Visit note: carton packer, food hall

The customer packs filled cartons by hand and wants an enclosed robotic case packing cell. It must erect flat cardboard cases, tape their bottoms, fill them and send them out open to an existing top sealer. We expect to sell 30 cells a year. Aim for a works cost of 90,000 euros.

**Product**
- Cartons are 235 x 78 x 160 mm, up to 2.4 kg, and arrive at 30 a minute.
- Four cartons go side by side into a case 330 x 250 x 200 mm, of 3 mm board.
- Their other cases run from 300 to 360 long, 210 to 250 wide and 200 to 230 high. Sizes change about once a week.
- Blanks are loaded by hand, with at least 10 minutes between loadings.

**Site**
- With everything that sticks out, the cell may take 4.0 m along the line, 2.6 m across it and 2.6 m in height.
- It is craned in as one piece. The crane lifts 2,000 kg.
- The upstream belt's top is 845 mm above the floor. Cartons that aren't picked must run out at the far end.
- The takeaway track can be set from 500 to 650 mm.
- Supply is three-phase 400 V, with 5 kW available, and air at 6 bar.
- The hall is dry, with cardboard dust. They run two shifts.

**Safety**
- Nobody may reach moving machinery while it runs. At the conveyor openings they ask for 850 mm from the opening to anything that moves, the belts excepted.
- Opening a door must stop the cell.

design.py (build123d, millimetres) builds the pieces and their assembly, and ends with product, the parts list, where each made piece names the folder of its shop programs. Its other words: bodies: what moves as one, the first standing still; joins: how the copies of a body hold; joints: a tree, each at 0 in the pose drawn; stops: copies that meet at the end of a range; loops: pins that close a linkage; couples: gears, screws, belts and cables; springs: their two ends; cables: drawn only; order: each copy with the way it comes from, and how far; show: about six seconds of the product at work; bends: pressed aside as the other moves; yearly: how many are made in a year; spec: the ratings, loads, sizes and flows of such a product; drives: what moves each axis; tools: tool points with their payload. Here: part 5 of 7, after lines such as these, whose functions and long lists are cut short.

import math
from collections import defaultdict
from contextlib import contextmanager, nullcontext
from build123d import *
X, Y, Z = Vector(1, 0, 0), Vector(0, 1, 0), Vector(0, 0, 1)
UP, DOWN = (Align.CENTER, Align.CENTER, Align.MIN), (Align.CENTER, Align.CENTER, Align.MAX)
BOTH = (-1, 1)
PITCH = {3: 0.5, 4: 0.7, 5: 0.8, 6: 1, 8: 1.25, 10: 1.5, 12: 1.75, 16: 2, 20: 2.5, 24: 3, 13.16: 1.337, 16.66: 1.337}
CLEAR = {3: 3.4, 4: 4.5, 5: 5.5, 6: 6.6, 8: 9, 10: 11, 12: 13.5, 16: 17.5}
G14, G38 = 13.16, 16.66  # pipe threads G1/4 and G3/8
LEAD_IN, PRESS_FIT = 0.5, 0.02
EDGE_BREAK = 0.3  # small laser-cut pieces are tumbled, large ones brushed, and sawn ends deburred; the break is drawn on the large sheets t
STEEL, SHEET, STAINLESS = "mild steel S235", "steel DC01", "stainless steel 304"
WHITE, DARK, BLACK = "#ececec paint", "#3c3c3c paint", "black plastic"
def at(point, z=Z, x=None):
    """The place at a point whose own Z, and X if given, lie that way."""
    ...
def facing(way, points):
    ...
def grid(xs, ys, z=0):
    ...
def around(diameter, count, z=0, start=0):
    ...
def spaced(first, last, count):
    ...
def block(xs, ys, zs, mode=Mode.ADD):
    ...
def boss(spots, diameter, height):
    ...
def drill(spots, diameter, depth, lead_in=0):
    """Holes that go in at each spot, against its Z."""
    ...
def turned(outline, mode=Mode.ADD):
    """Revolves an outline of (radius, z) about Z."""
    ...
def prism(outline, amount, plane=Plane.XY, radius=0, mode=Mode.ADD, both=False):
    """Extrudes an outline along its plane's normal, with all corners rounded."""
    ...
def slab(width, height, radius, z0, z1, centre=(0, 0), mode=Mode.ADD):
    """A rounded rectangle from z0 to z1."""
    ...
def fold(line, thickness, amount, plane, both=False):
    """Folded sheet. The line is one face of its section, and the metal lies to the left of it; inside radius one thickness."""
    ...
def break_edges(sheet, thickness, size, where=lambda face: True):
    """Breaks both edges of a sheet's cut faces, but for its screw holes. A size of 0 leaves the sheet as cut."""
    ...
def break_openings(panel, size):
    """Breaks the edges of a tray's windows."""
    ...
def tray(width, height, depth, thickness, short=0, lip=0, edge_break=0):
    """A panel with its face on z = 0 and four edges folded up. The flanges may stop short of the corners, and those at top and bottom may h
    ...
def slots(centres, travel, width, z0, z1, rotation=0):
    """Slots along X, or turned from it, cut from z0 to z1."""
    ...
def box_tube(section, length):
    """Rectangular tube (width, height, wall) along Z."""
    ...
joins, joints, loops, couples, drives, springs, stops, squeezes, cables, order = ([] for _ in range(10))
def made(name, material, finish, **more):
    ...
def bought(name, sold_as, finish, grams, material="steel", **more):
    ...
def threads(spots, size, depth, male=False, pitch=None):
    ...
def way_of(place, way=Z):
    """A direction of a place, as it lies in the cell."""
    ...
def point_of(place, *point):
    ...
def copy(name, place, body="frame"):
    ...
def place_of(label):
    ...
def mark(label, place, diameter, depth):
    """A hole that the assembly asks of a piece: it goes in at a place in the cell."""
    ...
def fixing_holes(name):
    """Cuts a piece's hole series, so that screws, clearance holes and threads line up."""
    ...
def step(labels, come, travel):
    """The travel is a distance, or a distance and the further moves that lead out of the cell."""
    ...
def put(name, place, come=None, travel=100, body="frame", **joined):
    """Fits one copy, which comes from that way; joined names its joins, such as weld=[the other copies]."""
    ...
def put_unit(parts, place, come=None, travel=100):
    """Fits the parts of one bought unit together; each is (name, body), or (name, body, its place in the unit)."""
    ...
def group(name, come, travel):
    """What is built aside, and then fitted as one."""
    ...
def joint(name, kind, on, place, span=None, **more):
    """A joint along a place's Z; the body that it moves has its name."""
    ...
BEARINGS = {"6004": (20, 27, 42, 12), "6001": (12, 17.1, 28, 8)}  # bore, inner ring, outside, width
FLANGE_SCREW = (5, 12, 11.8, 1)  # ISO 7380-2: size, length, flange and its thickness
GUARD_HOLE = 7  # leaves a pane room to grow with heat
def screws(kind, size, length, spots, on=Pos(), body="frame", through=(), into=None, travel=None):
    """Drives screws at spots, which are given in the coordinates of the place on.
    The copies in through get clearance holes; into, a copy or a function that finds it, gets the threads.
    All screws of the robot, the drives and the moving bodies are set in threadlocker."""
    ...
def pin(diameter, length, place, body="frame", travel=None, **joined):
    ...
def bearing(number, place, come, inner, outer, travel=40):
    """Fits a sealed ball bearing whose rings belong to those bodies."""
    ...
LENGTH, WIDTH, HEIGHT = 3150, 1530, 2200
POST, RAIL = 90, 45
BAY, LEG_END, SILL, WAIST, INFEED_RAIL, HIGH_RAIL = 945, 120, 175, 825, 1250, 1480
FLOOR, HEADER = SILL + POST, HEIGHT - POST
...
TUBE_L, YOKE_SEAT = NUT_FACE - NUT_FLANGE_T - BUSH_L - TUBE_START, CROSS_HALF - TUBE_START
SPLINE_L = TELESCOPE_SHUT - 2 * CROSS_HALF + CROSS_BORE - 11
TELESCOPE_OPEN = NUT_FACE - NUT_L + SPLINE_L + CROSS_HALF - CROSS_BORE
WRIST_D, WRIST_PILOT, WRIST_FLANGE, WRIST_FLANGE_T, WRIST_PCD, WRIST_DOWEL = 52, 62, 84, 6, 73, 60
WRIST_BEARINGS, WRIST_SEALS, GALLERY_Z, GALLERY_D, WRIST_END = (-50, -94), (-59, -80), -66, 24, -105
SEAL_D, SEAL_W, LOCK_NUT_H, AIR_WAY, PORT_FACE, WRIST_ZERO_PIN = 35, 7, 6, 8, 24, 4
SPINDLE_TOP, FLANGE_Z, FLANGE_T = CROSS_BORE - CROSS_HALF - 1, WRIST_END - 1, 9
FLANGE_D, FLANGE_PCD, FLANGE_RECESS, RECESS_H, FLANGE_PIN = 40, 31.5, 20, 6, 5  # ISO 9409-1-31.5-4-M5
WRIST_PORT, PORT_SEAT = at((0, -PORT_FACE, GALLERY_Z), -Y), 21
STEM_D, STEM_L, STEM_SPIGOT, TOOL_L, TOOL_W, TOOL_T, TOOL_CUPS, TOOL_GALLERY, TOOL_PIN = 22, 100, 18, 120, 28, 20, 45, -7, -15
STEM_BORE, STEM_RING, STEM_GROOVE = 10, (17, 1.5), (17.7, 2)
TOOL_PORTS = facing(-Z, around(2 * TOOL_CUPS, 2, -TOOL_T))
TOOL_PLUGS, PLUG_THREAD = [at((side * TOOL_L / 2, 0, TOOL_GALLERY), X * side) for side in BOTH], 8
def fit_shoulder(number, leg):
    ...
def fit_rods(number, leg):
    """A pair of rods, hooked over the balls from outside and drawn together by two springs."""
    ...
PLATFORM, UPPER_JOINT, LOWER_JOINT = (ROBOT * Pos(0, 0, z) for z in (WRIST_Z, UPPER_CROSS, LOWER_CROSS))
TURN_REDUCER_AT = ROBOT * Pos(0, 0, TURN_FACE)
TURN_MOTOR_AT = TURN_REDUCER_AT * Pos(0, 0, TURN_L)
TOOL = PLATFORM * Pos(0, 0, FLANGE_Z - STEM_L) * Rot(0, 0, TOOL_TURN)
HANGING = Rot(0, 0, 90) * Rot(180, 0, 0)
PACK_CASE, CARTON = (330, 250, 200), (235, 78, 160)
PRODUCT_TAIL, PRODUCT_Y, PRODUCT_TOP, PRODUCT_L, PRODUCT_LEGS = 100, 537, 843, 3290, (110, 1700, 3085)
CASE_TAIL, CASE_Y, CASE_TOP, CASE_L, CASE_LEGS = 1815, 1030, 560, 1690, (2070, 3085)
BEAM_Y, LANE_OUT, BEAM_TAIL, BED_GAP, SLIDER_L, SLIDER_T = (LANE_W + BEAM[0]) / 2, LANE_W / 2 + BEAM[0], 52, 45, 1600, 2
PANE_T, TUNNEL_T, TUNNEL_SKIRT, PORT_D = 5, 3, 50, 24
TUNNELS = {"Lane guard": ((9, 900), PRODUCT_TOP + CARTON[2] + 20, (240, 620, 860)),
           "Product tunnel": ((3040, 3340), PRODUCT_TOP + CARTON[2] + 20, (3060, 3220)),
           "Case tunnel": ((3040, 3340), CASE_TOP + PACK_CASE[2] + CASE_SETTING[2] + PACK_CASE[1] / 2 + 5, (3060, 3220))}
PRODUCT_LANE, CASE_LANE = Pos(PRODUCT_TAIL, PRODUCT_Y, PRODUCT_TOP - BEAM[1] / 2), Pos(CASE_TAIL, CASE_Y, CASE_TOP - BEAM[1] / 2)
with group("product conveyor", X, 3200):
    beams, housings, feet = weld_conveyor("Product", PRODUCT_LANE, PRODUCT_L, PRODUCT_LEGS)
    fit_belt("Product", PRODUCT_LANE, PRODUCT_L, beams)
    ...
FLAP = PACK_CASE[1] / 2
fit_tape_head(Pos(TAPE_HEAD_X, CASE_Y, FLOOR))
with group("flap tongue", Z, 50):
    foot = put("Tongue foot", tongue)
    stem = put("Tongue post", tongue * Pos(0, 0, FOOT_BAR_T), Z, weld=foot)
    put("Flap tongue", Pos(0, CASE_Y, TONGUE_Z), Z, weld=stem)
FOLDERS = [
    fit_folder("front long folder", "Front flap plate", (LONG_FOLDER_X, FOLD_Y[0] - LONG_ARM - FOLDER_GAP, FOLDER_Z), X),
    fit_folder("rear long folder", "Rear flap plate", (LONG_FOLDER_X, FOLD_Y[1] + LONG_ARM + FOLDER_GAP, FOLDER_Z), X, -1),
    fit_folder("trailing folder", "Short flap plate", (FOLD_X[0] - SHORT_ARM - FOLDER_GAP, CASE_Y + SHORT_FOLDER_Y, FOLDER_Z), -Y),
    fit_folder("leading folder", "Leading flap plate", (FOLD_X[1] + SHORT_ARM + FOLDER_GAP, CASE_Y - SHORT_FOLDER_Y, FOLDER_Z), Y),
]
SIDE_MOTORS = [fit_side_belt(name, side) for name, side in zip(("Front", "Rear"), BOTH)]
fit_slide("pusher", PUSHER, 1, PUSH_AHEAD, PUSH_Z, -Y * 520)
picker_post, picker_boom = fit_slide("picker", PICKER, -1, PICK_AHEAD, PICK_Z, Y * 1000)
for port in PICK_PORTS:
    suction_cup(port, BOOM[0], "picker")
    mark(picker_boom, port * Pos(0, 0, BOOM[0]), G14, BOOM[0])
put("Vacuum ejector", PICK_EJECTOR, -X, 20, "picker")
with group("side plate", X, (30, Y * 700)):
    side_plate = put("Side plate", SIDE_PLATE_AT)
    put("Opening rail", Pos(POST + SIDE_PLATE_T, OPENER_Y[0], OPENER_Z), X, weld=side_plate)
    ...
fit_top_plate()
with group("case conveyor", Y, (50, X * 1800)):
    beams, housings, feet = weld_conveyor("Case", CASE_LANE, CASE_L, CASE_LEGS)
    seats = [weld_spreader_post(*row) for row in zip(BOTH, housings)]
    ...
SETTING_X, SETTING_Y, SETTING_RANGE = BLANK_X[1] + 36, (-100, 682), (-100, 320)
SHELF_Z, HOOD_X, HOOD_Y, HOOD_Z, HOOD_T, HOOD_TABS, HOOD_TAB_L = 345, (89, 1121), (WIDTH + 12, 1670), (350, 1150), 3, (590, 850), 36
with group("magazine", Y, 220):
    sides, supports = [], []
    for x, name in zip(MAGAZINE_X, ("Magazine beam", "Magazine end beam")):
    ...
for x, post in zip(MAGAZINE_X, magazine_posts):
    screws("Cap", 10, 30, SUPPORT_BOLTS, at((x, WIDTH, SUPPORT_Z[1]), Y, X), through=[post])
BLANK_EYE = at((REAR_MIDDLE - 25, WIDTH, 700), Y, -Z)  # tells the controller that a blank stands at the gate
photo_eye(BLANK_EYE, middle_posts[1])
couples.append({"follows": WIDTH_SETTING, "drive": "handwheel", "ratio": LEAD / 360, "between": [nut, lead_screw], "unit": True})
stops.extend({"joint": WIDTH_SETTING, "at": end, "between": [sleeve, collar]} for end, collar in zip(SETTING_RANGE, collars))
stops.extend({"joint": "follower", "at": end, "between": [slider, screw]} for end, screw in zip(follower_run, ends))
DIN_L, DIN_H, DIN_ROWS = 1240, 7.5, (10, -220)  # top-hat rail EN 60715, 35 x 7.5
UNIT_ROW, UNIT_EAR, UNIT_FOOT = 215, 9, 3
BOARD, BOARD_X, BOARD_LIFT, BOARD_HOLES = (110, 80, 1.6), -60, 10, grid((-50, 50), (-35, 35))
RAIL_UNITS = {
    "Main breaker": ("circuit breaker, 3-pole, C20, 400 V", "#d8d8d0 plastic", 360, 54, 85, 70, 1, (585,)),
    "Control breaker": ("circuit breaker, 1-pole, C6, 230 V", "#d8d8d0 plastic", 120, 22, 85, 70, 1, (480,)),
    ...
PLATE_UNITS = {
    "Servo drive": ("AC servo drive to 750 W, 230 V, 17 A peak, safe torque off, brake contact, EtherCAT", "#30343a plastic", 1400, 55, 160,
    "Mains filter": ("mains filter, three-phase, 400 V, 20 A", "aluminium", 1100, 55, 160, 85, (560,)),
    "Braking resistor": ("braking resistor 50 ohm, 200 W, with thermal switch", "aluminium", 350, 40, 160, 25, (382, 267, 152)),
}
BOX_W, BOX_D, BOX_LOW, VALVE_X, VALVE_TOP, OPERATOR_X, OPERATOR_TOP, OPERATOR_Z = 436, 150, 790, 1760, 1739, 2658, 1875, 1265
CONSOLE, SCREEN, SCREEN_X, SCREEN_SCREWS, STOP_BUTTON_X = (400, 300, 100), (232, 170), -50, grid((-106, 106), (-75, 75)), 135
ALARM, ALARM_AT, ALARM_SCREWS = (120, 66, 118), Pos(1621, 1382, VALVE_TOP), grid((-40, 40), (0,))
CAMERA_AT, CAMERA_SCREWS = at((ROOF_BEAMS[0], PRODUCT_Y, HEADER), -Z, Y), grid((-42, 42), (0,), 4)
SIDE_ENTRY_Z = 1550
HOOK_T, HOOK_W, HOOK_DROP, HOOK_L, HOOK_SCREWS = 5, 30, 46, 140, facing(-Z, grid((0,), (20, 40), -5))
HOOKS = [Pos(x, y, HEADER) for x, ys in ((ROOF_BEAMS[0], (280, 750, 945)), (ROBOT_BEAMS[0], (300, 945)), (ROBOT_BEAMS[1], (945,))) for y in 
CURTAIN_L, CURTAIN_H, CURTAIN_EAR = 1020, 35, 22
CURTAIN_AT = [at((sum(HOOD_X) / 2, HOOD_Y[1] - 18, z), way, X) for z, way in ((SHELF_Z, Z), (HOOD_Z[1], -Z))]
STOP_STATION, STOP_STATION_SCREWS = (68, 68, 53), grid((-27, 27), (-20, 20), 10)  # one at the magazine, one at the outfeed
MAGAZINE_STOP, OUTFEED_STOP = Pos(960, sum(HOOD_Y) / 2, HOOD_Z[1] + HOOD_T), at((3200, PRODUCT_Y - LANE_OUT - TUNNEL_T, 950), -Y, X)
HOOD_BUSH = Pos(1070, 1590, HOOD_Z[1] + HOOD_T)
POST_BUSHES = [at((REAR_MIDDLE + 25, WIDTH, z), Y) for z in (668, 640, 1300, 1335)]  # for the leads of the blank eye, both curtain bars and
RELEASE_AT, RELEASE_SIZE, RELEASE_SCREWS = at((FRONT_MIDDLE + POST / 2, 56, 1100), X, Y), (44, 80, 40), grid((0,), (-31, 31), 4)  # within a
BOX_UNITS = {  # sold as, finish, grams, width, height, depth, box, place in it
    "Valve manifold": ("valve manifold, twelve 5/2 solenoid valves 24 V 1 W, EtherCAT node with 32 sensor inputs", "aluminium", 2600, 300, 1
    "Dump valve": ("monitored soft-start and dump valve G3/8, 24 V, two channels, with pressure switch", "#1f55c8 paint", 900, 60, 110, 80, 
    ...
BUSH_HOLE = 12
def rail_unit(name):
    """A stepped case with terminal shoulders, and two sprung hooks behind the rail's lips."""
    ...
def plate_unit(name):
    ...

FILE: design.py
def box_unit(name):
    width, height, depth = BOX_UNITS[name][3:6]
    with BuildPart() as unit:
        slab(width, height, 4, 0, 0.7 * depth)
        with GridLocations(22, 1, int(width // 24), 1):
            Box(19, height - 24, depth, align=UP)
        drill(facing(-Z, grid((0,), (15 - height / 2, height / 2 - 15))), 5, 12)
    return unit.part


def make_main_breaker():
    return rail_unit("Main breaker")


def make_control_breaker():
    return rail_unit("Control breaker")


def make_contactor():
    return rail_unit("Contactor")


def make_branch_breakers():
    return rail_unit("Branch breakers")


def make_terminal_row():
    return rail_unit("Terminal row")


def make_belt_driver():
    return rail_unit("Belt driver")


def make_power_supply():
    return rail_unit("Power supply")


def make_safety_relay():
    return rail_unit("Safety relay")


def make_motion_controller():
    return rail_unit("Motion controller")


def make_servo_drive():
    return plate_unit("Servo drive")


def make_mains_filter():
    return plate_unit("Mains filter")


def make_braking_resistor():
    return plate_unit("Braking resistor")


def make_valve_manifold():
    return box_unit("Valve manifold")


def make_dump_valve():
    return box_unit("Dump valve")


def make_tool_ejectors():
    return box_unit("Tool ejectors")


def make_box_terminals():
    return box_unit("Box terminals")


def make_vision_computer():
    return box_unit("Vision computer")


def make_brake_board():
    with BuildPart() as board:
        Box(*BOARD, align=UP)
        drill([(x, y, BOARD[2]) for x, y, _ in BOARD_HOLES], 3.2, BOARD[2])
    return board.part


def make_board_standoff():
    with BuildPart() as standoff:
        with BuildSketch():
            RegularPolygon(5.5 / 2, 6, major_radius=False)
        extrude(amount=BOARD_LIFT)
        Cylinder(1.5, 6, align=DOWN)
        drill([(0, 0, BOARD_LIFT)], 3, 6)
    return standoff.part


def snap_frame(size, rim, face, depth):
    """A flange on a sheet, a body through its cut-out, and a barb behind the sheet on two sides."""
    width, height = size
    slab(width + 2 * rim, height + 2 * rim, 3, 0, face)
    Box(width, height, depth, align=DOWN)
    for side in BOTH:
        prism([(side * height / 2, -SKIN), (side * (height / 2 + 0.6), -SKIN), (side * height / 2, -6)], width / 4, Plane.YZ, both=True)


def entry_hole(place, number):
    return place * Pos((number - 2.5) * ENTRY_PITCH, 0, 0)


def make_cable_entry():
    with BuildPart() as entry:
        snap_frame(ENTRY_CUT, 4, 3, 7)
        drill([entry_hole(Pos(0, 0, 3), number) for number in range(6)], 13, 10)
    return entry.part


def make_cable_bush():
    r = BUSH_HOLE / 2 + PRESS_FIT
    with BuildPart() as bush:
        turned([(3, 1.5), (r + 2, 1.5), (r + 2, 0), (r, 0), (r, -5), (r - 1, -6), (3, -6)])
    return bush.part


def vent(depth):
    snap_frame(FAN_CUT, 12.5, 5, depth)
    drill([(0, 0, 0)], FAN_CUT[0] - 8, depth)
    with GridLocations(1, 11, 1, 11):
        Box(FAN_CUT[0] - 8, 6, 12, mode=Mode.SUBTRACT)


def make_filter_fan():
    with BuildPart() as fan:
        vent(62)
        boss([(0, 0, -60)], 45, 34)
        for turn in range(0, 360, 72):
            with Locations(Rot(0, 0, turn) * Pos(40, 0, -43) * Rot(35, 0, 0)):
                Box(42, 28, 2)
    return fan.part


def make_outlet_filter():
    with BuildPart() as grille:
        vent(22)
    return grille.part


def wall_box(name, top):
    with BuildPart() as box:
        tray(BOX_W, top - BOX_LOW, BOX_D, SKIN)
        cut_windows(name)
    return box.part


def box_mouth(top):
    return BOX_W - 2 * SKIN, top - BOX_LOW - 2 * SKIN


def make_valve_box():
    return wall_box("Valve box", VALVE_TOP)


def make_operator_box():
    return wall_box("Operator box", OPERATOR_TOP)


def make_valve_box_lid():
    return lid("Valve box lid", *box_mouth(VALVE_TOP))


def make_operator_box_lid():
    return lid("Operator box lid", *box_mouth(OPERATOR_TOP))


def make_box_tab():
    return make_panel_tab()


def make_console():
    with BuildPart() as console:
        tray(*CONSOLE, SKIN)
        cut_windows("Console")
    return console.part


def make_touch_screen():
    with BuildPart() as screen:
        slab(*SCREEN, 6, 0, 10)
        slab(SCREEN[0] - 30, SCREEN[1] - 40, 1, 9, 10, mode=Mode.SUBTRACT)
        Box(SCREEN[0] - 40, SCREEN[1] - 40, 40, align=DOWN)
        drill(facing(-Z, SCREEN_SCREWS), 4, 7)
        drill([at((0, 0, -40), -Z)], 10, 8)  # M12 socket for supply and network
    return screen.part


def mushroom(shank):
    with BuildPart(mode=Mode.PRIVATE) as button:
        turned([(0, -shank), (11, -shank), (11, 0), (15, 0), (15, 12), (9, 12), (9, 20), (20, 20), (20, 28), (12, 33), (0, 34)])
    return button.part


def make_stop_button():
    return mushroom(14 + SKIN)


def make_stop_button_contacts():
    with BuildPart() as contacts:
        slab(32, 42, 3, -48, -SKIN)
        drill([(0, 0, -SKIN)], 22, 15)
    return contacts.part


def make_alarm():
    with BuildPart() as alarm:
        slab(*ALARM[:2], 3, 0, ALARM[2])
        drill(facing(-Z, ALARM_SCREWS), 5, 12)
        drill(facing(-Z, [(0, 0, 0)]), BUSH_HOLE + 1, 12)
    return alarm.part


def make_alarm_lens():
    with BuildPart() as lens:
        block((-ALARM[0] / 2, ALARM[0] / 2), (-ALARM[1] / 2 - 10, -ALARM[1] / 2), (40, ALARM[2]))
    return lens.part


def make_camera():
    with BuildPart() as camera:
        slab(100, 44, 4, 0, 4)
        slab(60, 44, 4, 0, 40)
        turned([(0, 40), (17, 40), (17, 62), (38, 62), (38, 76), (14, 76), (14, 70), (0, 70)])
        drill(CAMERA_SCREWS, CLEAR[4], 4)
    return camera.part


CURTAIN_SCREWS = grid((10 - CURTAIN_L / 2, CURTAIN_L / 2 - 10), (0,), 4)
CURTAIN_SLOT = 4  # one ear's hole places the bar, and the other's slot takes up the scatter of the tapped holes


def make_light_curtain_bar():
    with BuildPart() as bar:
        slab(CURTAIN_L, 30, 3, 0, 4)
        slab(CURTAIN_L - 2 * CURTAIN_EAR, 30, 3, 0, CURTAIN_H)
        drill(CURTAIN_SCREWS[:1], CLEAR[4], 4)
        slots([CURTAIN_SCREWS[1][:2]], CURTAIN_SLOT, CLEAR[4], 0, 4)
    return bar.part


def make_stop_station():
    width, height, depth = STOP_STATION
    with BuildPart() as station:
        slab(width, height, 6, 0, depth)
        drill([(0, 0, depth)], 22, 14)
        drill([(x, y, depth) for x, y, _ in STOP_STATION_SCREWS], 8, depth - STOP_STATION_SCREWS[0][2])
        drill(STOP_STATION_SCREWS, CLEAR[4], depth)
    return station.part


def make_stop_station_head():
    return mushroom(14)


def make_release_button():
    width, height, depth = RELEASE_SIZE
    with BuildPart() as button:
        slab(width, height, 4, 0, 4)
        slab(width, width, 4, 0, depth)
        boss([(0, 0, depth)], 22, 6)
        drill(RELEASE_SCREWS, CLEAR[4], 4)
    return button.part


def make_cable_hook():
    """The cables are laid in over its lip, and tied to it."""
    with BuildPart() as hook:
        fold([(50, 0), (0, 0), (0, -HOOK_DROP), (-HOOK_L, -HOOK_DROP), (-HOOK_L, 18 - HOOK_DROP)], HOOK_T, HOOK_W / 2, Plane.YZ, both=True)
        drill(HOOK_SCREWS, CLEAR[4], HOOK_T)
    return hook.part


def snap_in(name, place, size, sheet):
    put(name, place, way_of(place), 70, snap=sheet)
    window(sheet, place, size)


def bushed_hole(post, place):
    """A lead's way right through a post."""
    mark(post, place, BUSH_HOLE, POST)
    for end in (place, place * at((0, 0, -POST), -Z)):
        put("Cable bush", end, way_of(end), 10, press=post)


def fit_stop_station(place, holder):
    put_unit([("Stop station", "frame"), ("Stop station head", "frame", Pos(0, 0, STOP_STATION[2]))], place, way_of(place), 20)
    screws("Cap", 4, 16, STOP_STATION_SCREWS, place, into=holder, travel=STOP_STATION[2])


def unit_place(name, number=0):
    if name in RAIL_UNITS:
        *_, row, xs = RAIL_UNITS[name]
        return CHASSIS * Pos(xs[number], DIN_ROWS[row], 0)
    return CHASSIS * Pos(PLATE_UNITS[name][-1][number], UNIT_ROW, 0)


def fit_cabinet_door():
    body, top, bottom = "cabinet door", Pos(*PIVOT, HEADER - GAP), at((*PIVOT, INFEED_RAIL + GAP), -Z)
    gasket = put("Cabinet gasket", CONTROL_PANEL_AT * Pos(0, 0, RIM_X - GASKET_T), -X, 60, glue=cabinet_rim)
    put("Pivot washer", Pos(*PIVOT, INFEED_RAIL), -X, 30)
    with group("control panel", -X, 50):
        door = put("Control panel", CONTROL_PANEL_AT, body=body)
        put("Recess pan", at((SKIN + RECESS_DEPTH, *(sum(span) / 2 for span in RECESS)), -X, Y), X, 30, body, weld=door)
        put("Earth stud", EARTH_AT["door"], X, 20, body, weld=door)
        for end in (top, bottom):
            mark(door, end, PIVOT_D + 0.5, SKIN)
            put("Pivot block", Pos((end * Pos(0, 0, -SKIN - PIVOT_BLOCK[2] / 2)).position), X, 40, body, weld=door)
    put("Pivot pin", Pos(*PIVOT, HEIGHT), Z, PIVOT_L + 10, rests=end_top_rail)
    mark(infeed_rail, Pos(*PIVOT, INFEED_RAIL), PIVOT_D, RAIL / 2)
    mark(end_top_rail, Pos(*PIVOT, HEIGHT), PIVOT_D, POST)
    bolts = [f"cabinet bolt {number}" for number in (1, 2)]
    for name, place in zip(bolts, DOOR_BOLTS):
        screws("Cap", 8, DOOR_BOLT_L, [place], body=name)
        mark(posts[2], place, CLEAR[8], POST / 2)
        mark(posts[2], place * at((0, 0, -POST), -Z), 8, POST / 2)
        mark(door, place * Pos(0, 0, -POST - GAP), CLEAR[8], SKIN)
        joint(name, "screw", "frame", place, [0, 360 * 12], pitch=PITCH[8], comes_out=True)
    joint(body, "hinge", "frame", at((*PIVOT, INFEED_RAIL), Z), [0, CABINET_SWING], after=dict.fromkeys(bolts, 360 * 8))
    stops.append({"joint": body, "at": CABINET_SWING, "between": [door, posts[0]]})
    squeezes.append([gasket, door])


BOARD_AT = CHASSIS * Pos(BOARD_X, UNIT_ROW, BOARD_LIFT)
with group("chassis", -X, 400):
    chassis = put("Chassis plate", CHASSIS)
    rails = [put("Mounting rail", CHASSIS * Pos(0, y, 0), -X, 20) for y in DIN_ROWS]
    for rail in rails:
        screws("Button", 5, 6, grid(spaced(20 - DIN_L / 2, DIN_L / 2 - 20, 3), (0,), 1), place_of(rail), through=[rail], into=chassis)
    for name, (*_, row, xs) in RAIL_UNITS.items():
        for number in range(len(xs)):
            put(name, unit_place(name, number), -X, 20, snap=rails[row])
    for name, (*_, height, _, xs) in PLATE_UNITS.items():
        step([copy(name, unit_place(name, number)) for number in range(len(xs))], -X, 20)
        screws("Button", 5, 8, grid(xs, [UNIT_ROW + side * (height / 2 + UNIT_EAR) for side in BOTH], UNIT_FOOT), CHASSIS, into=chassis)
    step([copy("Board standoff", BOARD_AT * Pos(x, y, -BOARD_LIFT)) for x, y, _ in BOARD_HOLES], -X, 10)
    for x, y, _ in BOARD_HOLES:
        mark(chassis, BOARD_AT * Pos(x, y, -BOARD_LIFT), 3, CHASSIS_T)
    put("Brake board", BOARD_AT, -X, 20)
    screws("Cap", 3, 6, [(x, y, BOARD[2]) for x, y, _ in BOARD_HOLES], BOARD_AT)
for y, bar in zip(CHASSIS_BARS, chassis_bars):
    screws("Cap", 6, 14, grid((20 - CHASSIS_W / 2, CHASSIS_W / 2 - 20), (y,)), CHASSIS, through=[chassis], into=bar)
for place in FLOOR_ENTRIES:
    snap_in("Cable entry", place, ENTRY_CUT, cabinet_floor)
for place in STRIP_ENTRIES:
    snap_in("Cable entry", place, ENTRY_CUT, cabinet_strip)
snap_in("Filter fan", FAN_AT, FAN_CUT, cabinet_floor)
snap_in("Outlet filter", GRILLE_AT, FAN_CUT, cabinet_lid)
fit_cabinet_door()


def box_place(name):
    """The middle of a box's back, on the rear rails: X along the cell, Y up, Z into the cell."""
    x, top = (VALVE_X, VALVE_TOP) if name == "Valve box" else (OPERATOR_X, OPERATOR_TOP)
    return at((x, WIDTH - POST, (BOX_LOW + top) / 2), -Y, X)


OVER_THE_BELTS = (Z * 190, -Y * 1200)
BOX_MID_Y = WIDTH - POST - BOX_D / 2
BOX_ENTRIES = {
    "Valve box": [at((VALVE_X - 110, BOX_MID_Y, BOX_LOW), -Z, X), at((VALVE_X + 110, BOX_MID_Y, BOX_LOW), -Z, X), at((VALVE_X, BOX_MID_Y, VALVE_TOP), Z, X),
                  *(at((VALVE_X + side * BOX_W / 2, BOX_MID_Y, SIDE_ENTRY_Z), X * side, Z) for side in BOTH)],
    "Operator box": [at((OPERATOR_X - BOX_W / 2, BOX_MID_Y, SIDE_ENTRY_Z), -X, Z)],
}
CONSOLE_AT = at((OPERATOR_X, WIDTH - POST + CONSOLE[2], OPERATOR_Z), Y, -X)
for name, top, room in (("Valve box", VALVE_TOP, PANEL_DEPTH + 2), ("Operator box", OPERATOR_TOP, 450)):
    back = box_place(name)
    mouth = back * at((0, 0, BOX_D), -Z, -X)
    with group(name.lower(), -Y, (room, *OVER_THE_BELTS)):
        box = put(name, back)
        weld_tabs("Box tab", mouth, *box_mouth(top), [box, box])
        if name == "Operator box":
            console = put("Console", CONSOLE_AT * Rot(0, 180, 0), Y, 30, weld=box)
            window(box, CONSOLE_AT * Pos(0, 0, -CONSOLE[2]), (CONSOLE[0] - 30, CONSOLE[1] - 60))
            screen = CONSOLE_AT * Pos(SCREEN_X, 0, 0)
            put("Touch screen", screen, Y, 50)
            window(console, screen, (SCREEN[0] - 39, SCREEN[1] - 39))
            screws("Button", 4, 8, facing(-Z, [(x, y, -SKIN) for x, y, _ in SCREEN_SCREWS]), screen, through=[console])
            button = CONSOLE_AT * Pos(STOP_BUTTON_X, 0, 0)
            put("Stop button", button, Y, 30)
            put("Stop button contacts", button, -Y, 30)
            mark(console, button, 22.3, SKIN)
        else:
            put_unit([("Alarm", "frame"), ("Alarm lens", "frame")], ALARM_AT, Z, 20)
            screws("Button", 5, 12, facing(-Z, [(x, y, -SKIN) for x, y, _ in ALARM_SCREWS]), ALARM_AT, through=[box])
            mark(box, ALARM_AT, BUSH_HOLE, SKIN)
            put("Cable bush", ALARM_AT * at((0, 0, -SKIN), -Z), -Z, 10, press=box)
        for unit, (*_, height, _, holder, spot) in BOX_UNITS.items():
            if holder == name:
                put(unit, back * Pos(*spot, SKIN), -Y, 40)
                screws("Button", 5, 12, facing(-Z, grid((0,), (15 - height / 2, height / 2 - 15))), back * Pos(*spot, 0), through=[box])
        for place in BOX_ENTRIES[name]:
            snap_in("Cable entry", place, ENTRY_CUT, box)
    heights = [z - back.position.Z for z in (WAIST - RAIL / 2, HIGH_RAIL - RAIL / 2)]
    screws("Button", 5, 8, grid((-150, 150), heights, SKIN), back, through=[box], into=member_at, travel=(BOX_D + 10, *OVER_THE_BELTS))
    close_lid(f"{name} lid", mouth, *box_mouth(top), (room, *OVER_THE_BELTS))

put("Camera", CAMERA_AT, -Z, 20)
screws("Cap", 4, 10, CAMERA_SCREWS, CAMERA_AT, into=member_at, travel=(100, -Y * 1100))
step([copy("Cable hook", place) for place in HOOKS], -Z, 20)
screws("Cap", 4, 10, [place * spot for place in HOOKS for spot in HOOK_SCREWS], into=member_at, travel=(100, -Y * 1100))
put("Release button", RELEASE_AT, way_of(RELEASE_AT), 20)
screws("Cap", 4, 10, RELEASE_SCREWS, RELEASE_AT, into=member_at)
for place in POST_BUSHES:
    bushed_hole(middle_posts[1], place)


# ---------------------------------------------------------------- the robot is hung under its plate

with group("robot head", -Z, 200):
    put("Robot base", ROBOT * Pos(0, 0, DECK_Z))
    for number, leg in enumerate(LEGS, 1):
        fit_shoulder(number, leg)
    turn_reducer = put_unit([("Turn reducer housing", "frame"), ("Turn reducer output", "axis 4"), ("Turn reducer input", "axis 4 rotor")], TURN_REDUCER_AT, Z, 60)
    screws("Cap", 5, 30, facing(-Z, around(TURN_PCD, 4, DECK_Z, 45)), ROBOT)
    turn_servo = put_unit([("Turn motor stator", "frame"), ("Turn motor rotor", "axis 4 rotor"), ("Turn motor encoder", "frame")], TURN_MOTOR_AT, Z, 40)
    joins.append([turn_servo[1], turn_reducer[2], "press"])  # keyed, and clamped by the reducer's hub
    screws("Cap", 5, 16, around(TURN_MOTOR_PCD, 4, 8, 45), TURN_MOTOR_AT)
    for spot in around(ROBOT_PCD, 3, DECK_Z + DECK_T, 60):
        put("Robot spacer", ROBOT * Pos(spot), Z, 20)
screws("Cap", 16, 110, around(ROBOT_PCD, 3, ROBOT_PLATE_Z + ROBOT_PLATE_T - SHOULDER_Z, 60), ROBOT)

THROUGH_THE_DOOR = (X * 300, -Y * 800)
TUBE_AT = UPPER_JOINT * Pos(0, 0, -TUBE_START)
BAR_AT = LOWER_JOINT * Pos(0, 0, CROSS_HALF - CROSS_BORE)
with group("telescope", -Z, (200, *THROUGH_THE_DOOR)):
    nut_seat, bar_top = TUBE_AT * Pos(0, 0, -TUBE_L - BUSH_L), BAR_AT * Pos(0, 0, SPLINE_L)
    bar, spline_nut = put_unit([("Telescope bar", "telescope", BAR_AT), ("Spline nut", "upper joint lean", nut_seat)], Pos())
    piston = put("Telescope piston", bar_top, Z, 10, "telescope")
    screws("Button", 10, 16, [(0, 0, PISTON_L)], bar_top, "telescope")
    bush = put("Telescope bush", nut_seat, Z, 450, "upper joint lean")
    screws("Cap", 4, 12, facing(-Z, around(NUT_PCD, 4, NUT_SINK - NUT_FLANGE_T, 45)), nut_seat, "upper joint lean")
    tube = put("Telescope tube", TUBE_AT, Z, 400, "upper joint lean", glue=bush)
    upper = put_unit([("Joint yoke", "axis 4"), ("Joint cross", "upper joint tilt"), ("Joint yoke", "upper joint lean", HANGING)], UPPER_JOINT, Z, 20)
    joins.append([upper[2], tube, "glue"])
    pin(4, 32, UPPER_JOINT * at((0, -16, -CROSS_PIN), Y), "upper joint lean", press=upper[2])
    lower = put_unit([("Joint yoke", "telescope", Rot(0, 0, 90)), ("Joint cross", "lower joint lean"), ("Joint yoke", "tool", Rot(180, 0, 0))], LOWER_JOINT, -Z, 20)
    pin(4, 28, LOWER_JOINT * at((0, -14, CROSS_PIN), Y), "telescope", press=lower[0])
pin(4, 28, UPPER_JOINT * at((-14, 0, CROSS_PIN), X), "axis 4", press=upper[0])

with group("wrist", -Z, 60):
    housing = put("Wrist housing", PLATFORM, body="platform")
    for side, seal in zip((1, -1), WRIST_SEALS):
        put("Shaft seal", PLATFORM * at((0, 0, seal + SEAL_W * (side < 0)), Z * side), Z * side, 60, "platform", press=housing)  # its lip faces the room's air
    with group("spindle", -Z, 100):  # pressed home by its bearing's outer ring, with a thin sleeve between flange and skirt
        spindle = put("Spindle", PLATFORM, body="tool")
        lower_bearing = bearing("6004", PLATFORM * Pos(0, 0, WRIST_BEARINGS[1]), Z, "tool", "platform", 85)
    upper_bearing = bearing("6004", PLATFORM * Pos(0, 0, WRIST_BEARINGS[0]), Z, "tool", "platform", 50)  # pressed by both rings at once, with flange and skirt on the anvil
    joins.extend([ring, seat, "press"] for rings in (lower_bearing, upper_bearing) for ring, seat in zip(rings, (spindle, housing)))
    put("Lock nut", PLATFORM * Pos(0, 0, WRIST_BEARINGS[0] + BEARINGS["6004"][3]), Z, 40, "tool")  # set to a light preload
    platform = put("Platform", PLATFORM, Z, 20, "platform")
    pin(4, 16, PLATFORM * at(around(WRIST_PCD, 1, 10 - PLATFORM_T / 2, WRIST_DOWEL)[0], -Z), "platform", press=platform)
    screws("Cap", 5, 16, facing(-Z, around(WRIST_PCD, 6, -PLATFORM_T / 2 - WRIST_FLANGE_T, 30)), PLATFORM, "platform")
    put("Air fitting", PLATFORM * WRIST_PORT, way_of(PLATFORM * WRIST_PORT), 15, "platform")
    for leg in LEGS:
        for side in BOTH:
            put("Ball stud", PLATFORM * leg * at((WRIST_R, side * ROD_GAP / 2, 0), Y * side), way_of(PLATFORM * leg, Y * side), 15, "platform")
pin(4, 28, LOWER_JOINT * at((-14, 0, -CROSS_PIN), X), "tool", 60, press=lower[2])
for number, leg in enumerate(LEGS, 1):
    fit_rods(number, leg)
FLANGE = PLATFORM * Pos(0, 0, FLANGE_Z)
with group("tool stem", -Z, 15):
    stem = put("Tool stem", FLANGE, body="tool")
    put("Stem seal", FLANGE * Pos(0, 0, 2 + STEM_GROOVE[1] / 2), Z, 10, "tool")
    put("Small diamond pin", FLANGE * Pos(FLANGE_PCD / 2, 0, 0), Z, 15, "tool", press=stem)
screws("Cap", 5, 16, facing(-Z, around(FLANGE_PCD, 4, -8, 45)), FLANGE, "tool", travel=(STEM_L + 40, *THROUGH_THE_DOOR))
tool_bar = put("Tool bar", TOOL, -Z, 25, "tool", glue=stem)
pin(4, TOOL_W, TOOL * at((0, -TOOL_W / 2, TOOL_PIN), Y), "tool", press=tool_bar)
screws("Set", 8, 6, TOOL_PLUGS, TOOL, "tool")  # sealed with threadlocker
for port in TOOL_PORTS:
    put_unit([("Suction cup fitting", "tool"), ("Suction cup", "tool")], TOOL * Pos(port.position), -Z, 15)

joint("axis 4", "hinge", "frame", TURN_REDUCER_AT, [-180, 180])
joint("axis 4 rotor", "hinge", "frame", TURN_MOTOR_AT)
joint("upper joint tilt", "hinge", "axis 4", UPPER_JOINT * at((0, 0, 0), X), [-42, 42])
joint("upper joint lean", "hinge", "upper joint tilt", UPPER_JOINT * at((0, 0, 0), Y), [-42, 42])
joint("telescope", "slide", "upper joint lean", nut_seat * at((0, 0, 0), -Z), [round(end - UPPER_CROSS + LOWER_CROSS, 1) for end in (TELESCOPE_SHUT, TELESCOPE_OPEN)])
joint("lower joint lean", "hinge", "telescope", LOWER_JOINT * at((0, 0, 0), Y), [-42, 42])
joint("tool", "hinge", "platform", PLATFORM)
for trunnion in BOTH:
    loops.append({"between": ["lower joint lean", "tool"], "at": point_of(LOWER_JOINT, trunnion * 11, 0, 0), "axis": list(way_of(LOWER_JOINT, X))})
couples.append({"follows": "axis 4 rotor", "drive": "axis 4", "ratio": TURN_RATIO, "between": [turn_reducer[2], turn_reducer[1]], "unit": True})
drives.append({"joint": "axis 4", "by": turn_servo[:2], "rated": 10, "peak": 15, "speed": 1500})  # the drive limits its current to what the reducer is rated for


# ---------------------------------------------------------------- panels, guards and roof

BELT_OPENING = ((190, 720), (688, 1018))
ISOLATOR_AT, AIR_UNIT_AT, PORTS = (191, 547), (441, 438), ((190, 341), (330, 341))
GUARD_LAP, WINDOW_LAP = 35, 15

LANE_MOUTH = (PRODUCT_Y - BEAM_Y - 2, PRODUCT_TOP - 3)  # a clear pane shuts the hatch in front of and under the lane
SHROUD, SHROUD_AT, SHROUD_PILLARS, PILLAR_H = (125, 320), (192, 460), grid((-42,), (30,)) + grid((42,), (-115,)), 75  # over the isolator's terminals and the supply cable
ROOF_LAP, ROOF_SCREW = 22, 10
DUCT, DUCT_X, DUCT_Y = (50, 120, 2), 1618, (640, 1420)
ROOF_PORTS, ROOF_PORT_D = (700, 1365), 40

for name in (*(row[0] for row in OPENINGS), "Infeed roof", "Robot roof", "Outfeed roof", "Duct end", "Isolator cover"):
    made(name, SHEET, WHITE)
made("Roof duct", STEEL, WHITE)
for name in ("Rear guard", "Operator guard", "Outfeed guard", "Magazine guard", "Sill guard", "Infeed guard", "Door window", "End window"):
    made(name, "PC", "clear")
bought("Roof grommet", f"open grommet for a hole of {ROOF_PORT_D}", "black rubber", 6, "rubber EPDM")


def on_infeed_end(y, z, x=0):
    """A place on the infeed end, seen from outside: X to the right, Y up, Z toward the viewer."""
    return at((x, y, z), -X, -Y)


def flush_panel(name, edge_break, hatch=None):
    _, place, width, height = next(row for row in OPENINGS if row[0] == name)
    with BuildPart() as panel:
        tray(width - 2 * GAP, height - 2 * GAP, PANEL_DEPTH, SKIN, PANEL_SHORT, edge_break=edge_break)
        if hatch:
            cut_out(place, *hatch, 4)
            break_openings(panel, edge_break)
        fixing_holes(name)
    return panel.part


def make_lower_panel(edge_break=EDGE_BREAK):
    return flush_panel("Lower panel", edge_break)


def make_tall_lower_panel(edge_break=EDGE_BREAK):
    return flush_panel("Tall lower panel", edge_break)


def make_infeed_panel(edge_break=EDGE_BREAK):
    return flush_panel("Infeed panel", edge_break, BELT_OPENING)


def make_magazine_panel(edge_break=EDGE_BREAK):
    return flush_panel("Magazine panel", edge_break)


def make_rear_panel(edge_break=EDGE_BREAK):
    return flush_panel("Rear panel", edge_break)


def make_outfeed_upper_panel(edge_break=EDGE_BREAK):
    return flush_panel("Outfeed upper panel", edge_break)


def make_outfeed_lower_panel(edge_break=EDGE_BREAK):
    return flush_panel("Outfeed lower panel", edge_break)


ROOFS = {"Infeed roof": (INFEED, ROOF_BEAMS[0]), "Robot roof": ROOF_BEAMS, "Outfeed roof": (ROOF_BEAMS[1], OUTFEED)}
ROOF_Y = (POST - ROOF_LAP, WIDTH - POST + ROOF_LAP)


def roof_span(name):
    left, right = ROOFS[name]
    return left + POST / 2 - ROOF_LAP, right - POST / 2 + ROOF_LAP


def roof_sheet(name, edge_break):
    (left, right), notch = roof_span(name), 2 * (ROOF_LAP + 3)
    with BuildPart() as roof:
        Box(right - left, ROOF_Y[1] - ROOF_Y[0], SKIN, align=UP)
        with GridLocations(right - left, ROOF_Y[1] - ROOF_Y[0], 2, 2):
            Box(notch, notch, 3 * SKIN, mode=Mode.SUBTRACT)
        fixing_holes(name)
        break_edges(roof, SKIN, edge_break)
    return roof.part


def make_infeed_roof(edge_break=EDGE_BREAK):
    return roof_sheet("Infeed roof", edge_break)


def make_robot_roof(edge_break=EDGE_BREAK):
    return roof_sheet("Robot roof", edge_break)


def make_outfeed_roof(edge_break=EDGE_BREAK):
    return roof_sheet("Outfeed roof", edge_break)


def make_roof_duct():
    with BuildPart() as duct:
        box_tube(DUCT, DUCT_Y[1] - DUCT_Y[0])
        fixing_holes("Roof duct")
    return duct.part


def make_duct_end():
    with BuildPart() as end:
        slab(*DUCT[:2], 3, 0, SKIN, (0, DUCT[1] / 2))
    return end.part


def make_roof_grommet():
    r, grip = ROOF_PORT_D / 2, SKIN + DUCT[2]
    with BuildPart() as grommet:
        turned([(r - 3, 2), (r + 3, 2), (r + 3, 0), (r, 0), (r, -grip), (r + 0.8, -grip), (r - 1, -grip - 3), (r - 3, -grip - 3)])
    return grommet.part


# Panes round the stack of blanks; the upper one reaches down beside it, and is a change part, cut to the blank's size
BLANK_TOP, BESIDE_STACK = CASE_TOP + PACK_CASE[2] + FLAP + 20, SETTING_X + 45
MAGAZINE_GUARDS = {"Magazine guard": ((POST - GUARD_LAP, MAGAZINE_GAP[1] + GUARD_LAP), (SUPPORT_Z[1] + 7, HIGH_RAIL - 5)),
                   "Sill guard": ((POST + 5, MAGAZINE_GAP[1] - 5), (SILL + 10, CASE_TOP - FLAP - 10))}
REAR_GUARD_Z = (WAIST - RAIL + 5, HIGH_RAIL - 5)
REAR_GUARD_W = (REAR_SPAN[1] - REAR_SPAN[0]) / 2 - GAP
REAR_GUARDS = {name: at((REAR_SPAN[0] + (REAR_SPAN[1] - REAR_SPAN[0]) * share, WIDTH, sum(REAR_GUARD_Z) / 2), Y, -X) for name, share in (("Rear guard", 0.25), ("Operator guard", 0.75))}
OUTFEED_GUARD_Z = (475, HIGH_RAIL - RAIL + GUARD_LAP)


def make_rear_guard():
    with BuildPart() as guard:
        slab(REAR_GUARD_W, REAR_GUARD_Z[1] - REAR_GUARD_Z[0], 10, 0, PANE_T)
        fixing_holes("Rear guard")
    return guard.part


def make_magazine_guard():
    (left, right), (low, high) = MAGAZINE_GUARDS["Magazine guard"]
    eye, _, level = BLANK_EYE.position
    with BuildPart() as guard:
        prism([(left, BLANK_TOP), (BESIDE_STACK, BLANK_TOP), (BESIDE_STACK, low), (right, low), (right, level - 30), (eye - 20, level - 30), (eye - 20, level + 20), (right, level + 20), (right, high), (left, high)], PANE_T, radius=10)
        fixing_holes("Magazine guard")
    return guard.part


def make_sill_guard():
    (left, right), (low, high) = MAGAZINE_GUARDS["Sill guard"]
    with BuildPart() as guard:
        prism([(left, low), (right, low), (right, high), (left, high)], PANE_T, radius=10)
        fixing_holes("Sill guard")
    return guard.part


def make_infeed_guard():
    (front, rear), (low, high) = ((near - WINDOW_LAP, far + WINDOW_LAP) for near, far in BELT_OPENING)
    with BuildPart() as guard:
        prism([(front, low), (rear, low), (rear, LANE_MOUTH[1]), LANE_MOUTH, (LANE_MOUTH[0], high), (front, high)], PANE_T, radius=10)
        drill([(PRODUCT_Y - BEAM_Y, PRODUCT_LANE.position.Z, PANE_T)], 10, PANE_T)  # for a key to the take-up screw
    return guard.part


def make_operator_guard():
    hatch = (REAR_GUARDS["Operator guard"].inverse() * Pos(OPERATOR_X, WIDTH, OPERATOR_Z)).position
    with BuildPart() as guard:
        slab(REAR_GUARD_W, REAR_GUARD_Z[1] - REAR_GUARD_Z[0], 10, 0, PANE_T)
        slab(BOX_W - 20, 320, 20, 0, PANE_T, (hatch.X, hatch.Y), Mode.SUBTRACT)
        fixing_holes("Operator guard")
    return guard.part


def make_outfeed_guard():
    """It fits closely round both tunnels."""
    low, high = OUTFEED_GUARD_Z
    front, rear, half = POST - GUARD_LAP, WIDTH - POST + GUARD_LAP, LANE_OUT + TUNNEL_T + GAP
    over_product, over_case = (TUNNELS[name][1] + TUNNEL_T + GAP for name in ("Product tunnel", "Case tunnel"))
    with BuildPart() as guard:
        prism([(front, low), (PRODUCT_Y - half, low), (PRODUCT_Y - half, over_product), (PRODUCT_Y + half, over_product), (PRODUCT_Y + half, over_case), (CASE_Y + half, over_case),
               (CASE_Y + half, low), (rear, low), (rear, high), (front, high)], PANE_T, radius=10)
        fixing_holes("Outfeed guard")
    return guard.part


# Fittings on the outside
ISOLATOR = "padlockable load-break isolator 32 A, 4-pole with earth terminal, 400 V, red handle on yellow plate 66 x 66"
AIR_UNIT = "air preparation unit G3/8: filter, regulator with gauge, lubricator, 10 bar"
RESET_BOX = "one-hole control station 62 x 64 x 58 with reset button, 1 NO, 24 V"
ISOLATOR_W, ISOLATOR_SCREWS, AIR_UNIT_SCREWS, AIR_UNIT_PITCH, AIR_UNIT_OUT = 66, [(-26, 26, 8), (26, -26, 8)], grid((-45, 45), (-5,)), 29, 35
AIR_UNIT_PARTS = [("Air unit knob", -1, 32, Y), ("Air unit cap", 1, 19, Y), ("Air unit bowl", -1, -32, -Y), ("Air unit bowl", 1, -32, -Y), ("Air unit cap", -1, -115, -Y)]
AIR_UNIT_PORTS, AIR_UNIT_STUB = [at((side * AIR_UNIT_PITCH, y, AIR_UNIT_OUT), way) for _, side, y, way in AIR_UNIT_PARTS], threads([(0, 0, 0)], 10, 6, male=True)
OILED_OUTLET = at((AIR_UNIT_PITCH + 25, -5, AIR_UNIT_OUT), X)  # plugged: the cell takes dry air from the branch in the unit's back, so that no oil reaches the cups
RESET_AT, RESET_SIZE, RESET_SCREWS = (3102, 1160), (62, 64, 58), grid((-24, 24), (-25, 25), 53)
bought("Isolator plate", ISOLATOR, "#f0d010 plastic", 30, "pa6")
bought("Isolator handle", ISOLATOR, "#d81010 plastic", 45, "pa6")
bought("Isolator switch", ISOLATOR, BLACK, 200, "pa6", threads=threads([(x, y, -SKIN) for x, y, _ in ISOLATOR_SCREWS], 4, 10))
bought("Weld pillar", f"weld-on threaded pillar 12 x {PILLAR_H}, M5", "bright steel", 62, threads=threads([(0, 0, PILLAR_H)], 5, 12))
bought("Air unit body", AIR_UNIT, "#1f55c8 paint", 620, "aluminium", threads=threads(facing(-Z, AIR_UNIT_SCREWS), 5, 12) + threads(AIR_UNIT_PORTS[:4], 10, 6) + threads([OILED_OUTLET], G38, 12))
bought("Air unit knob", AIR_UNIT, BLACK, 35, "pom", threads=AIR_UNIT_STUB)
bought("Air unit cap", AIR_UNIT, BLACK, 7, "pom", threads=AIR_UNIT_STUB)
bought("Air unit bowl", AIR_UNIT, "aluminium", 70, "aluminium", threads=AIR_UNIT_STUB + threads([(0, 0, 83)], 10, 6))
bought("Air plug", "screw plug G3/8 with hexagon socket, sealed", "blackened steel", 12, threads=threads([(0, 0, 0)], G38, 10, male=True))
bought("Port grommet", f"snap-in cord grip for a hole of {PORT_D} and a cable of 12", "black rubber", 5, "rubber EPDM")  # the second takes the site's network cable
bought("Reset station", RESET_BOX, "#8c8c8c paint", 260, "aluminium")
bought("Reset button", RESET_BOX, BLACK, 12, "pa6")


def make_isolator_plate():
    with BuildPart() as plate:
        slab(ISOLATOR_W, ISOLATOR_W, 4, 0, 8)
        drill([(0, 0, 8)], 12.1, 8)
        drill(ISOLATOR_SCREWS, CLEAR[4], 8)
    return plate.part


def make_isolator_handle():
    with BuildPart() as handle:
        turned([(0, -14), (6, -14), (6, 8.1), (31, 8.1), (31, 24), (29, 26), (24, 26), (22, 16), (0, 16)])
        slab(14, 64, 5, 16, 38)
    return handle.part


def make_isolator_switch():
    with BuildPart() as switch:
        slab(ISOLATOR_W - 4, ISOLATOR_W - 4, 4, -62, -SKIN)
        drill([(0, 0, -SKIN)], 12.1, 14)
        drill([(x, y, -SKIN) for x, y, _ in ISOLATOR_SCREWS], 4, 10)
        drill([at((x, s * 31, -42), Y * s) for x in spaced(-21, 21, 4) for s in BOTH], 8, 10)
    return switch.part


def make_isolator_cover():
    with BuildPart() as cover:
        tray(*SHROUD, PILLAR_H + SKIN, SKIN)
        fixing_holes("Isolator cover")
    return cover.part


def make_weld_pillar():
    with BuildPart() as pillar:
        Cylinder(6, PILLAR_H, align=UP)
        drill([(0, 0, PILLAR_H)], 5, 12)
    return pillar.part


def make_air_unit_body():
    regulator, lubricator = -AIR_UNIT_PITCH, AIR_UNIT_PITCH
    with BuildPart() as body:
        prism([(regulator - 27, -32), (regulator + 27, -32), (regulator + 27, 22), (regulator + 19, 32), (regulator - 19, 32), (regulator - 27, 22)], 54, Plane.XY.offset(8), 2)
        slab(50, 51, 2, 10, 60, (lubricator, -6.5))
        block((-5, 5), (-26, 14), (12, 58))
        block((-54, 54), (-17, 7), (0, 10))
        boss([(regulator, -5, 62)], 30, 6)
        drill([at((s * 56, -5, AIR_UNIT_OUT), X * s) for s in BOTH], G38, 14)  # G3/8 inlet and outlet
        drill(facing(-Z, AIR_UNIT_SCREWS), 5, 12)
        drill(facing(-Z, [(0, -5, 0)]), 10, 14)
        drill(AIR_UNIT_PORTS[:4], 10, 7)
    return body.part


def make_air_unit_knob():
    with BuildPart() as knob:
        turned([(0, -6), (5, -6), (5, 0), (17, 0), (17, 42), (14, 45), (0, 45)])
    return knob.part


def make_air_unit_cap():
    with BuildPart() as cap:
        turned([(0, -6), (5, -6), (5, 0), (9.5, 0), (9.5, 18), (7, 21), (0, 21)])
    return cap.part


def make_air_unit_bowl():
    with BuildPart() as bowl:
        turned([(3, -6), (5, -6), (5, 0), (19, 0), (19, 8), (17, 10), (17, 78), (12, 83), (5, 83), (5, 76), (14, 74), (14, 3), (3, 3)])
    return bowl.part


def make_air_plug():
    with BuildPart() as plug:
        Cylinder(G38 / 2, 10, align=DOWN)
        with BuildSketch():
            RegularPolygon(8 / 2, 6, major_radius=False)
        extrude(amount=-6, mode=Mode.SUBTRACT)
    return plug.part


def make_port_grommet():
    r = PORT_D / 2
    with BuildPart() as grommet:
        turned([(6, 1), (r + 1, 1), (r + 1, 0), (r, 0), (r, -SKIN), (r + 0.8, -SKIN), (r - 1, -5), (r - 2, -16), (6, -16)])
    return grommet.part


def make_reset_station():
    width, height, depth = RESET_SIZE
    with BuildPart() as station:
        slab(width, height, 3, 0, depth)
        drill([(0, 0, depth)], 22, 20)
        drill([(x, y, depth) for x, y, _ in RESET_SCREWS], 8, 5)
        drill(RESET_SCREWS, CLEAR[4], depth)
        drill([at((-width / 2, 0, 20), -X)], 16, 4)
        drill([at((0, 0, 0), -Z)], BUSH_HOLE + 6, 10)
        with Locations(at((0, -height / 2, 24), -Y)):
            Cone(22, 6, 28, align=UP)
    return station.part


def make_reset_button():
    with BuildPart() as button:
        boss([(0, 0, RESET_SIZE[2] - 20)], 22, 18)
    return button.part


guard = put("Outfeed guard", at((LENGTH, 0, 0), X, Y), Z, 720)
screws("Guard", *FLANGE_SCREW[:2], grid((POST - 20, WIDTH - POST + 20), spaced(OUTFEED_GUARD_Z[0] + 30, OUTFEED_GUARD_Z[1] - 20, 3), PANE_T), place_of(guard), through=[guard], into=member_at)
OUTFEED_STOP_LEAD = point_of(OUTFEED_STOP, -STOP_STATION[0] / 2, 0, 25)
mark(guard, at((LENGTH + PANE_T, *OUTFEED_STOP_LEAD[1:]), X), GUARD_HOLE, PANE_T)
fit_stop_station(OUTFEED_STOP, product_tunnel)

for name, place, width, height in OPENINGS:
    if name == "Infeed panel":
        with group("infeed panel", -X, 120):
            panel = put(name, place)
            isolator = on_infeed_end(*ISOLATOR_AT)
            put("Earth stud", EARTH_AT["isolator"], X, 20, weld=panel)
            shroud = on_infeed_end(*SHROUD_AT, PILLAR_H + 2 * SKIN)
            for x, y, _ in SHROUD_PILLARS:
                put("Weld pillar", shroud * at((x, y, PILLAR_H + SKIN), -Z), X, 20, weld=panel)
            put("Infeed guard", at((SKIN, 0, 0), X, Y), X, 30, glue=panel)  # bedded in polyurethane
            put("Isolator switch", isolator, X, 20)
            put_unit([("Isolator plate", "frame"), ("Isolator handle", "isolator")], isolator, -X, 30)
            screws("Cap", 4, 18, ISOLATOR_SCREWS, isolator, through=[panel])
            mark(panel, isolator, 14, SKIN)
            joint("isolator", "hinge", "frame", isolator, [0, 90])
            air_unit = on_infeed_end(*AIR_UNIT_AT)
            put_unit([("Air unit body", "frame"), *((part[0], "frame", port) for part, port in zip(AIR_UNIT_PARTS, AIR_UNIT_PORTS))], air_unit, -X, 30)
            put("Air plug", air_unit * OILED_OUTLET, way_of(air_unit, X), 15)
            screws("Cap", 5, 10, facing(-Z, [(x, y, -SKIN) for x, y, _ in AIR_UNIT_SCREWS]), air_unit, through=[panel])
            mark(panel, air_unit * Pos(0, -5, 0), 14, SKIN)
            for port in PORTS:
                put("Port grommet", on_infeed_end(*port), -X, 10, snap=panel)
                mark(panel, on_infeed_end(*port), PORT_D, SKIN)
            cover = put("Isolator cover", shroud, X, PILLAR_H + 10)
            screws("Button", 5, 10, facing(-Z, SHROUD_PILLARS), shroud, through=[cover])
            shroud_exit = Pos(*point_of(isolator, 0, 0, -42)[:2], SHROUD_AT[1] + SHROUD[1] / 2)
            put("Port grommet", shroud_exit, Z, 20, snap=cover)
            mark(cover, shroud_exit, PORT_D, SKIN)
    else:
        panel = put(name, place, -way_of(place), 40)
    screws("Button", 5, 10, facing(-Z, [(x, y, 0) for x, y, *_ in panel_corners(width, height)]), place, through=[panel])

for name, place in REAR_GUARDS.items():
    guard = put(name, place, Y, 20)
    edge = (HIGH_RAIL - WAIST) / 2
    screws("Guard", *FLANGE_SCREW[:2], grid(spaced(30 - REAR_GUARD_W / 2, REAR_GUARD_W / 2 - 30, 3), (-edge, edge), PANE_T), place, through=[guard], into=member_at)

for name, ((left, right), (low, high)) in MAGAZINE_GUARDS.items():
    guard = put(name, at((0, WIDTH + PANE_T, 0), -Y, X), Y, (4, -Z * 115, Y * 900) if name == "Sill guard" else (40, Z * 1000))
    if name == "Magazine guard":
        spots = [(x, WIDTH + PANE_T, z) for x, zs in ((left + 15, (BLANK_TOP + 30, high - 30)), (right - 15, (low + 30, BLANK_TOP + 30, high - 30))) for z in zs]
    else:
        spots = [(x, WIDTH + PANE_T, FLOOR - 20) for x in spaced(left + 60, right - 60, 3)]
    screws("Guard", *FLANGE_SCREW[:2], facing(Y, spots), through=[guard], into=member_at)

put("Light curtain bar", CURTAIN_AT[0], Z, 5)
screws("Cap", 4, 10, CURTAIN_SCREWS, CURTAIN_AT[0], into=magazine_shelf)
with group("magazine hood", Y, (8, Z * 900)):
    hood = put("Magazine hood", Pos())
    put("Light curtain bar", CURTAIN_AT[1], -Z, 20)
    screws("Cap", 4, 10, CURTAIN_SCREWS, CURTAIN_AT[1], into=hood)
    fit_stop_station(MAGAZINE_STOP, hood)
    mark(hood, HOOD_BUSH, BUSH_HOLE, HOOD_T)
    put("Cable bush", HOOD_BUSH, Z, 10, press=hood)
screws("Button", 5, 10, facing(Y, [(x + side * (HOOD_TAB_L - 12), WIDTH + HOOD_T, z) for side, x in zip(BOTH, HOOD_X) for z in HOOD_TABS]), through=[hood], into=member_at)

for name in ROOFS:
    left, right = roof_span(name)
    with group(name.lower(), Z, (10, -Y * 1500)) if name == "Robot roof" else nullcontext():
        roof = put(name, Pos((left + right) / 2, WIDTH / 2, HEIGHT), Z, (10, -Y * 1500))
        if name == "Robot roof":
            duct = put("Roof duct", at((DUCT_X, DUCT_Y[0], HEIGHT + SKIN + DUCT[1] / 2), Y), Z, weld=roof)
            for y, way in zip(DUCT_Y, (-Y, Y)):
                put("Duct end", at((DUCT_X, y, HEIGHT + SKIN), way, Z.cross(way)), way, 20, weld=duct)
            for y in ROOF_PORTS:
                mark(roof, Pos(DUCT_X, y, HEIGHT + SKIN), ROOF_PORT_D, SKIN)
                mark(duct, at((DUCT_X, y, HEIGHT + SKIN), -Z), ROOF_PORT_D, 2 * DUCT[2])
        for x, y, z in LIFTING_SOCKETS if name == "Infeed roof" else ():
            mark(roof, Pos(x, y, z + SKIN), PAD_BOSS_D + 4, SKIN)
    screws("Button", 4, 8, grid((left + ROOF_SCREW, right - ROOF_SCREW), spaced(150, WIDTH - 150, 3), HEIGHT + SKIN), through=[roof], into=member_at)
for y in ROOF_PORTS:
    put("Roof grommet", at((DUCT_X, y, HEIGHT), -Z), -Z, 10, snap=duct)

reset = at((RESET_AT[0], 0, RESET_AT[1]), -Y, X)
bushed_hole(posts[1], reset)
put_unit([("Reset station", "frame"), ("Reset button", "frame")], reset, -Y, 30)
screws("Cap", 4, 60, RESET_SCREWS, reset, into=member_at)


# ---------------------------------------------------------------- doors

DOOR_W, DOOR_H, DOOR_LIP, DOOR_SWING = (BAY - 3 * GAP) / 2, HEADER - WAIST - 2 * GAP, 12, 100
WINDOW_W, WINDOW_H, WINDOW_R, WINDOW_OFFSET = 200, 405, 30, 275
HINGE_PITCH, END_HINGE_PITCH = 385, 341
HINGE_L, HINGE_LEAF, HINGE_T, KNUCKLE_D, HINGE_HOLE, HINGE_HOLE_PITCH, HINGE_HEEL = 50, 22, 2.5, 10, 15, 30, 9
HINGE_BAR = (25, 5)
HANDLE_L, HANDLE_D, HANDLE_OUT, HANDLE_EDGE, END_HANDLE_EDGE = 284, 18, 36, 70, 80
END_DOOR_AT, END_DOOR_W, END_DOOR_H = opening((0, END_SPLIT + GAP / 2, FLOOR + GAP), (0, WIDTH - POST - GAP, INFEED_RAIL - RAIL - GAP), X)
END_DOOR_AT = END_DOOR_AT * Rot(0, 0, 180)
END_WINDOW, END_WINDOW_R = ((908, 1308), (524, 946)), 20
HOLDER_Y, HOLDER_Z, HOLDER_DEPTH, HOLDER_T, HOLDER_TAB, HOLDER_RIB = (923, 1298), (981, 1141), 20, 2, (40, 32), 38
SERVICE_DOOR_AT, SERVICE_DOOR_W, SERVICE_DOOR_H = opening((SERVICE_X[0] + GAP, WIDTH, FLOOR + GAP), (SERVICE_X[1] - GAP, WIDTH, WAIST - RAIL - GAP), -Y)
SERVICE_DOOR_AT = SERVICE_DOOR_AT * Rot(0, 0, 180)
LATCH_L, LATCH_W, LATCH_H, LATCH_SCREWS = 60, 22, 20, 20

for name in ("Front door", "End door", "Service door"):
    made(name, SHEET, WHITE)
for name in ("Hinge bar", "End hinge bar", "Service hinge bar"):
    made(name, STEEL, WHITE)
for name in ("Document holder", "Holder tab", "Holder rib"):
    made(name, SHEET, DARK)
made("Holder nut plate", STEEL, DARK)
HINGE = f"screw-on door hinge {HINGE_L} x {2 * HINGE_LEAF} with stop at {DOOR_SWING} degrees, stainless, 40 kg a pair"
bought("Hinge frame leaf", HINGE, "stainless steel", 45, "stainless steel")
bought("Hinge door leaf", HINGE, "stainless steel", 25, "stainless steel")
bought("Door handle", f"tubular bow handle {HANDLE_L} x {HANDLE_D}, M6", "stainless steel", 260, "aluminium", threads=threads(facing(-Z, grid((0,), (-HANDLE_L / 2, HANDLE_L / 2))), 6, 14))
bought("Door catch", "magnetic door catch 60 x 22, 40 N", BLACK, 45, "pa6")
bought("Door switch", "inductive safety switch 60 x 22, two channels, 24 V, series connection", "#f0d010 plastic", 50, "pbt")


def make_front_door(edge_break=EDGE_BREAK):
    with BuildPart() as door:
        tray(DOOR_W, DOOR_H, PANEL_DEPTH, SKIN, lip=DOOR_LIP)
        for side in BOTH:
            slab(WINDOW_W, WINDOW_H, WINDOW_R, -1, SKIN + 1, (0, side * WINDOW_OFFSET), Mode.SUBTRACT)
        break_openings(door, edge_break)
        fixing_holes("Front door")
    return door.part


def make_end_door(edge_break=EDGE_BREAK):
    with BuildPart() as door:
        tray(END_DOOR_W, END_DOOR_H, PANEL_DEPTH, SKIN, lip=DOOR_LIP)
        cut_out(END_DOOR_AT, *END_WINDOW, END_WINDOW_R)
        break_openings(door, edge_break)
        fixing_holes("End door")
    return door.part


def make_service_door():
    with BuildPart() as door:
        tray(SERVICE_DOOR_W, SERVICE_DOOR_H, PANEL_DEPTH, SKIN, lip=DOOR_LIP)
        fixing_holes("Service door")
    return door.part


def pane(width, height, radius):
    with BuildPart() as glazing:
        slab(width + 2 * WINDOW_LAP, height + 2 * WINDOW_LAP, radius + WINDOW_LAP, 0, PANE_T)
    return glazing.part


def make_door_window():
    return pane(WINDOW_W, WINDOW_H, WINDOW_R)


def make_end_window():
    (left, right), (low, high) = END_WINDOW
    return pane(right - left, high - low, END_WINDOW_R)


def hinge_bar(name, length):
    with BuildPart() as bar:
        Box(HINGE_BAR[0], length, HINGE_BAR[1], align=UP)
        fixing_holes(name)
    return bar.part


def make_hinge_bar():
    return hinge_bar("Hinge bar", 3 * HINGE_PITCH + HINGE_L)


def make_end_hinge_bar():
    return hinge_bar("End hinge bar", 2 * END_HINGE_PITCH + HINGE_L)


def make_service_hinge_bar():
    return hinge_bar("Service hinge bar", END_HINGE_PITCH + HINGE_L)
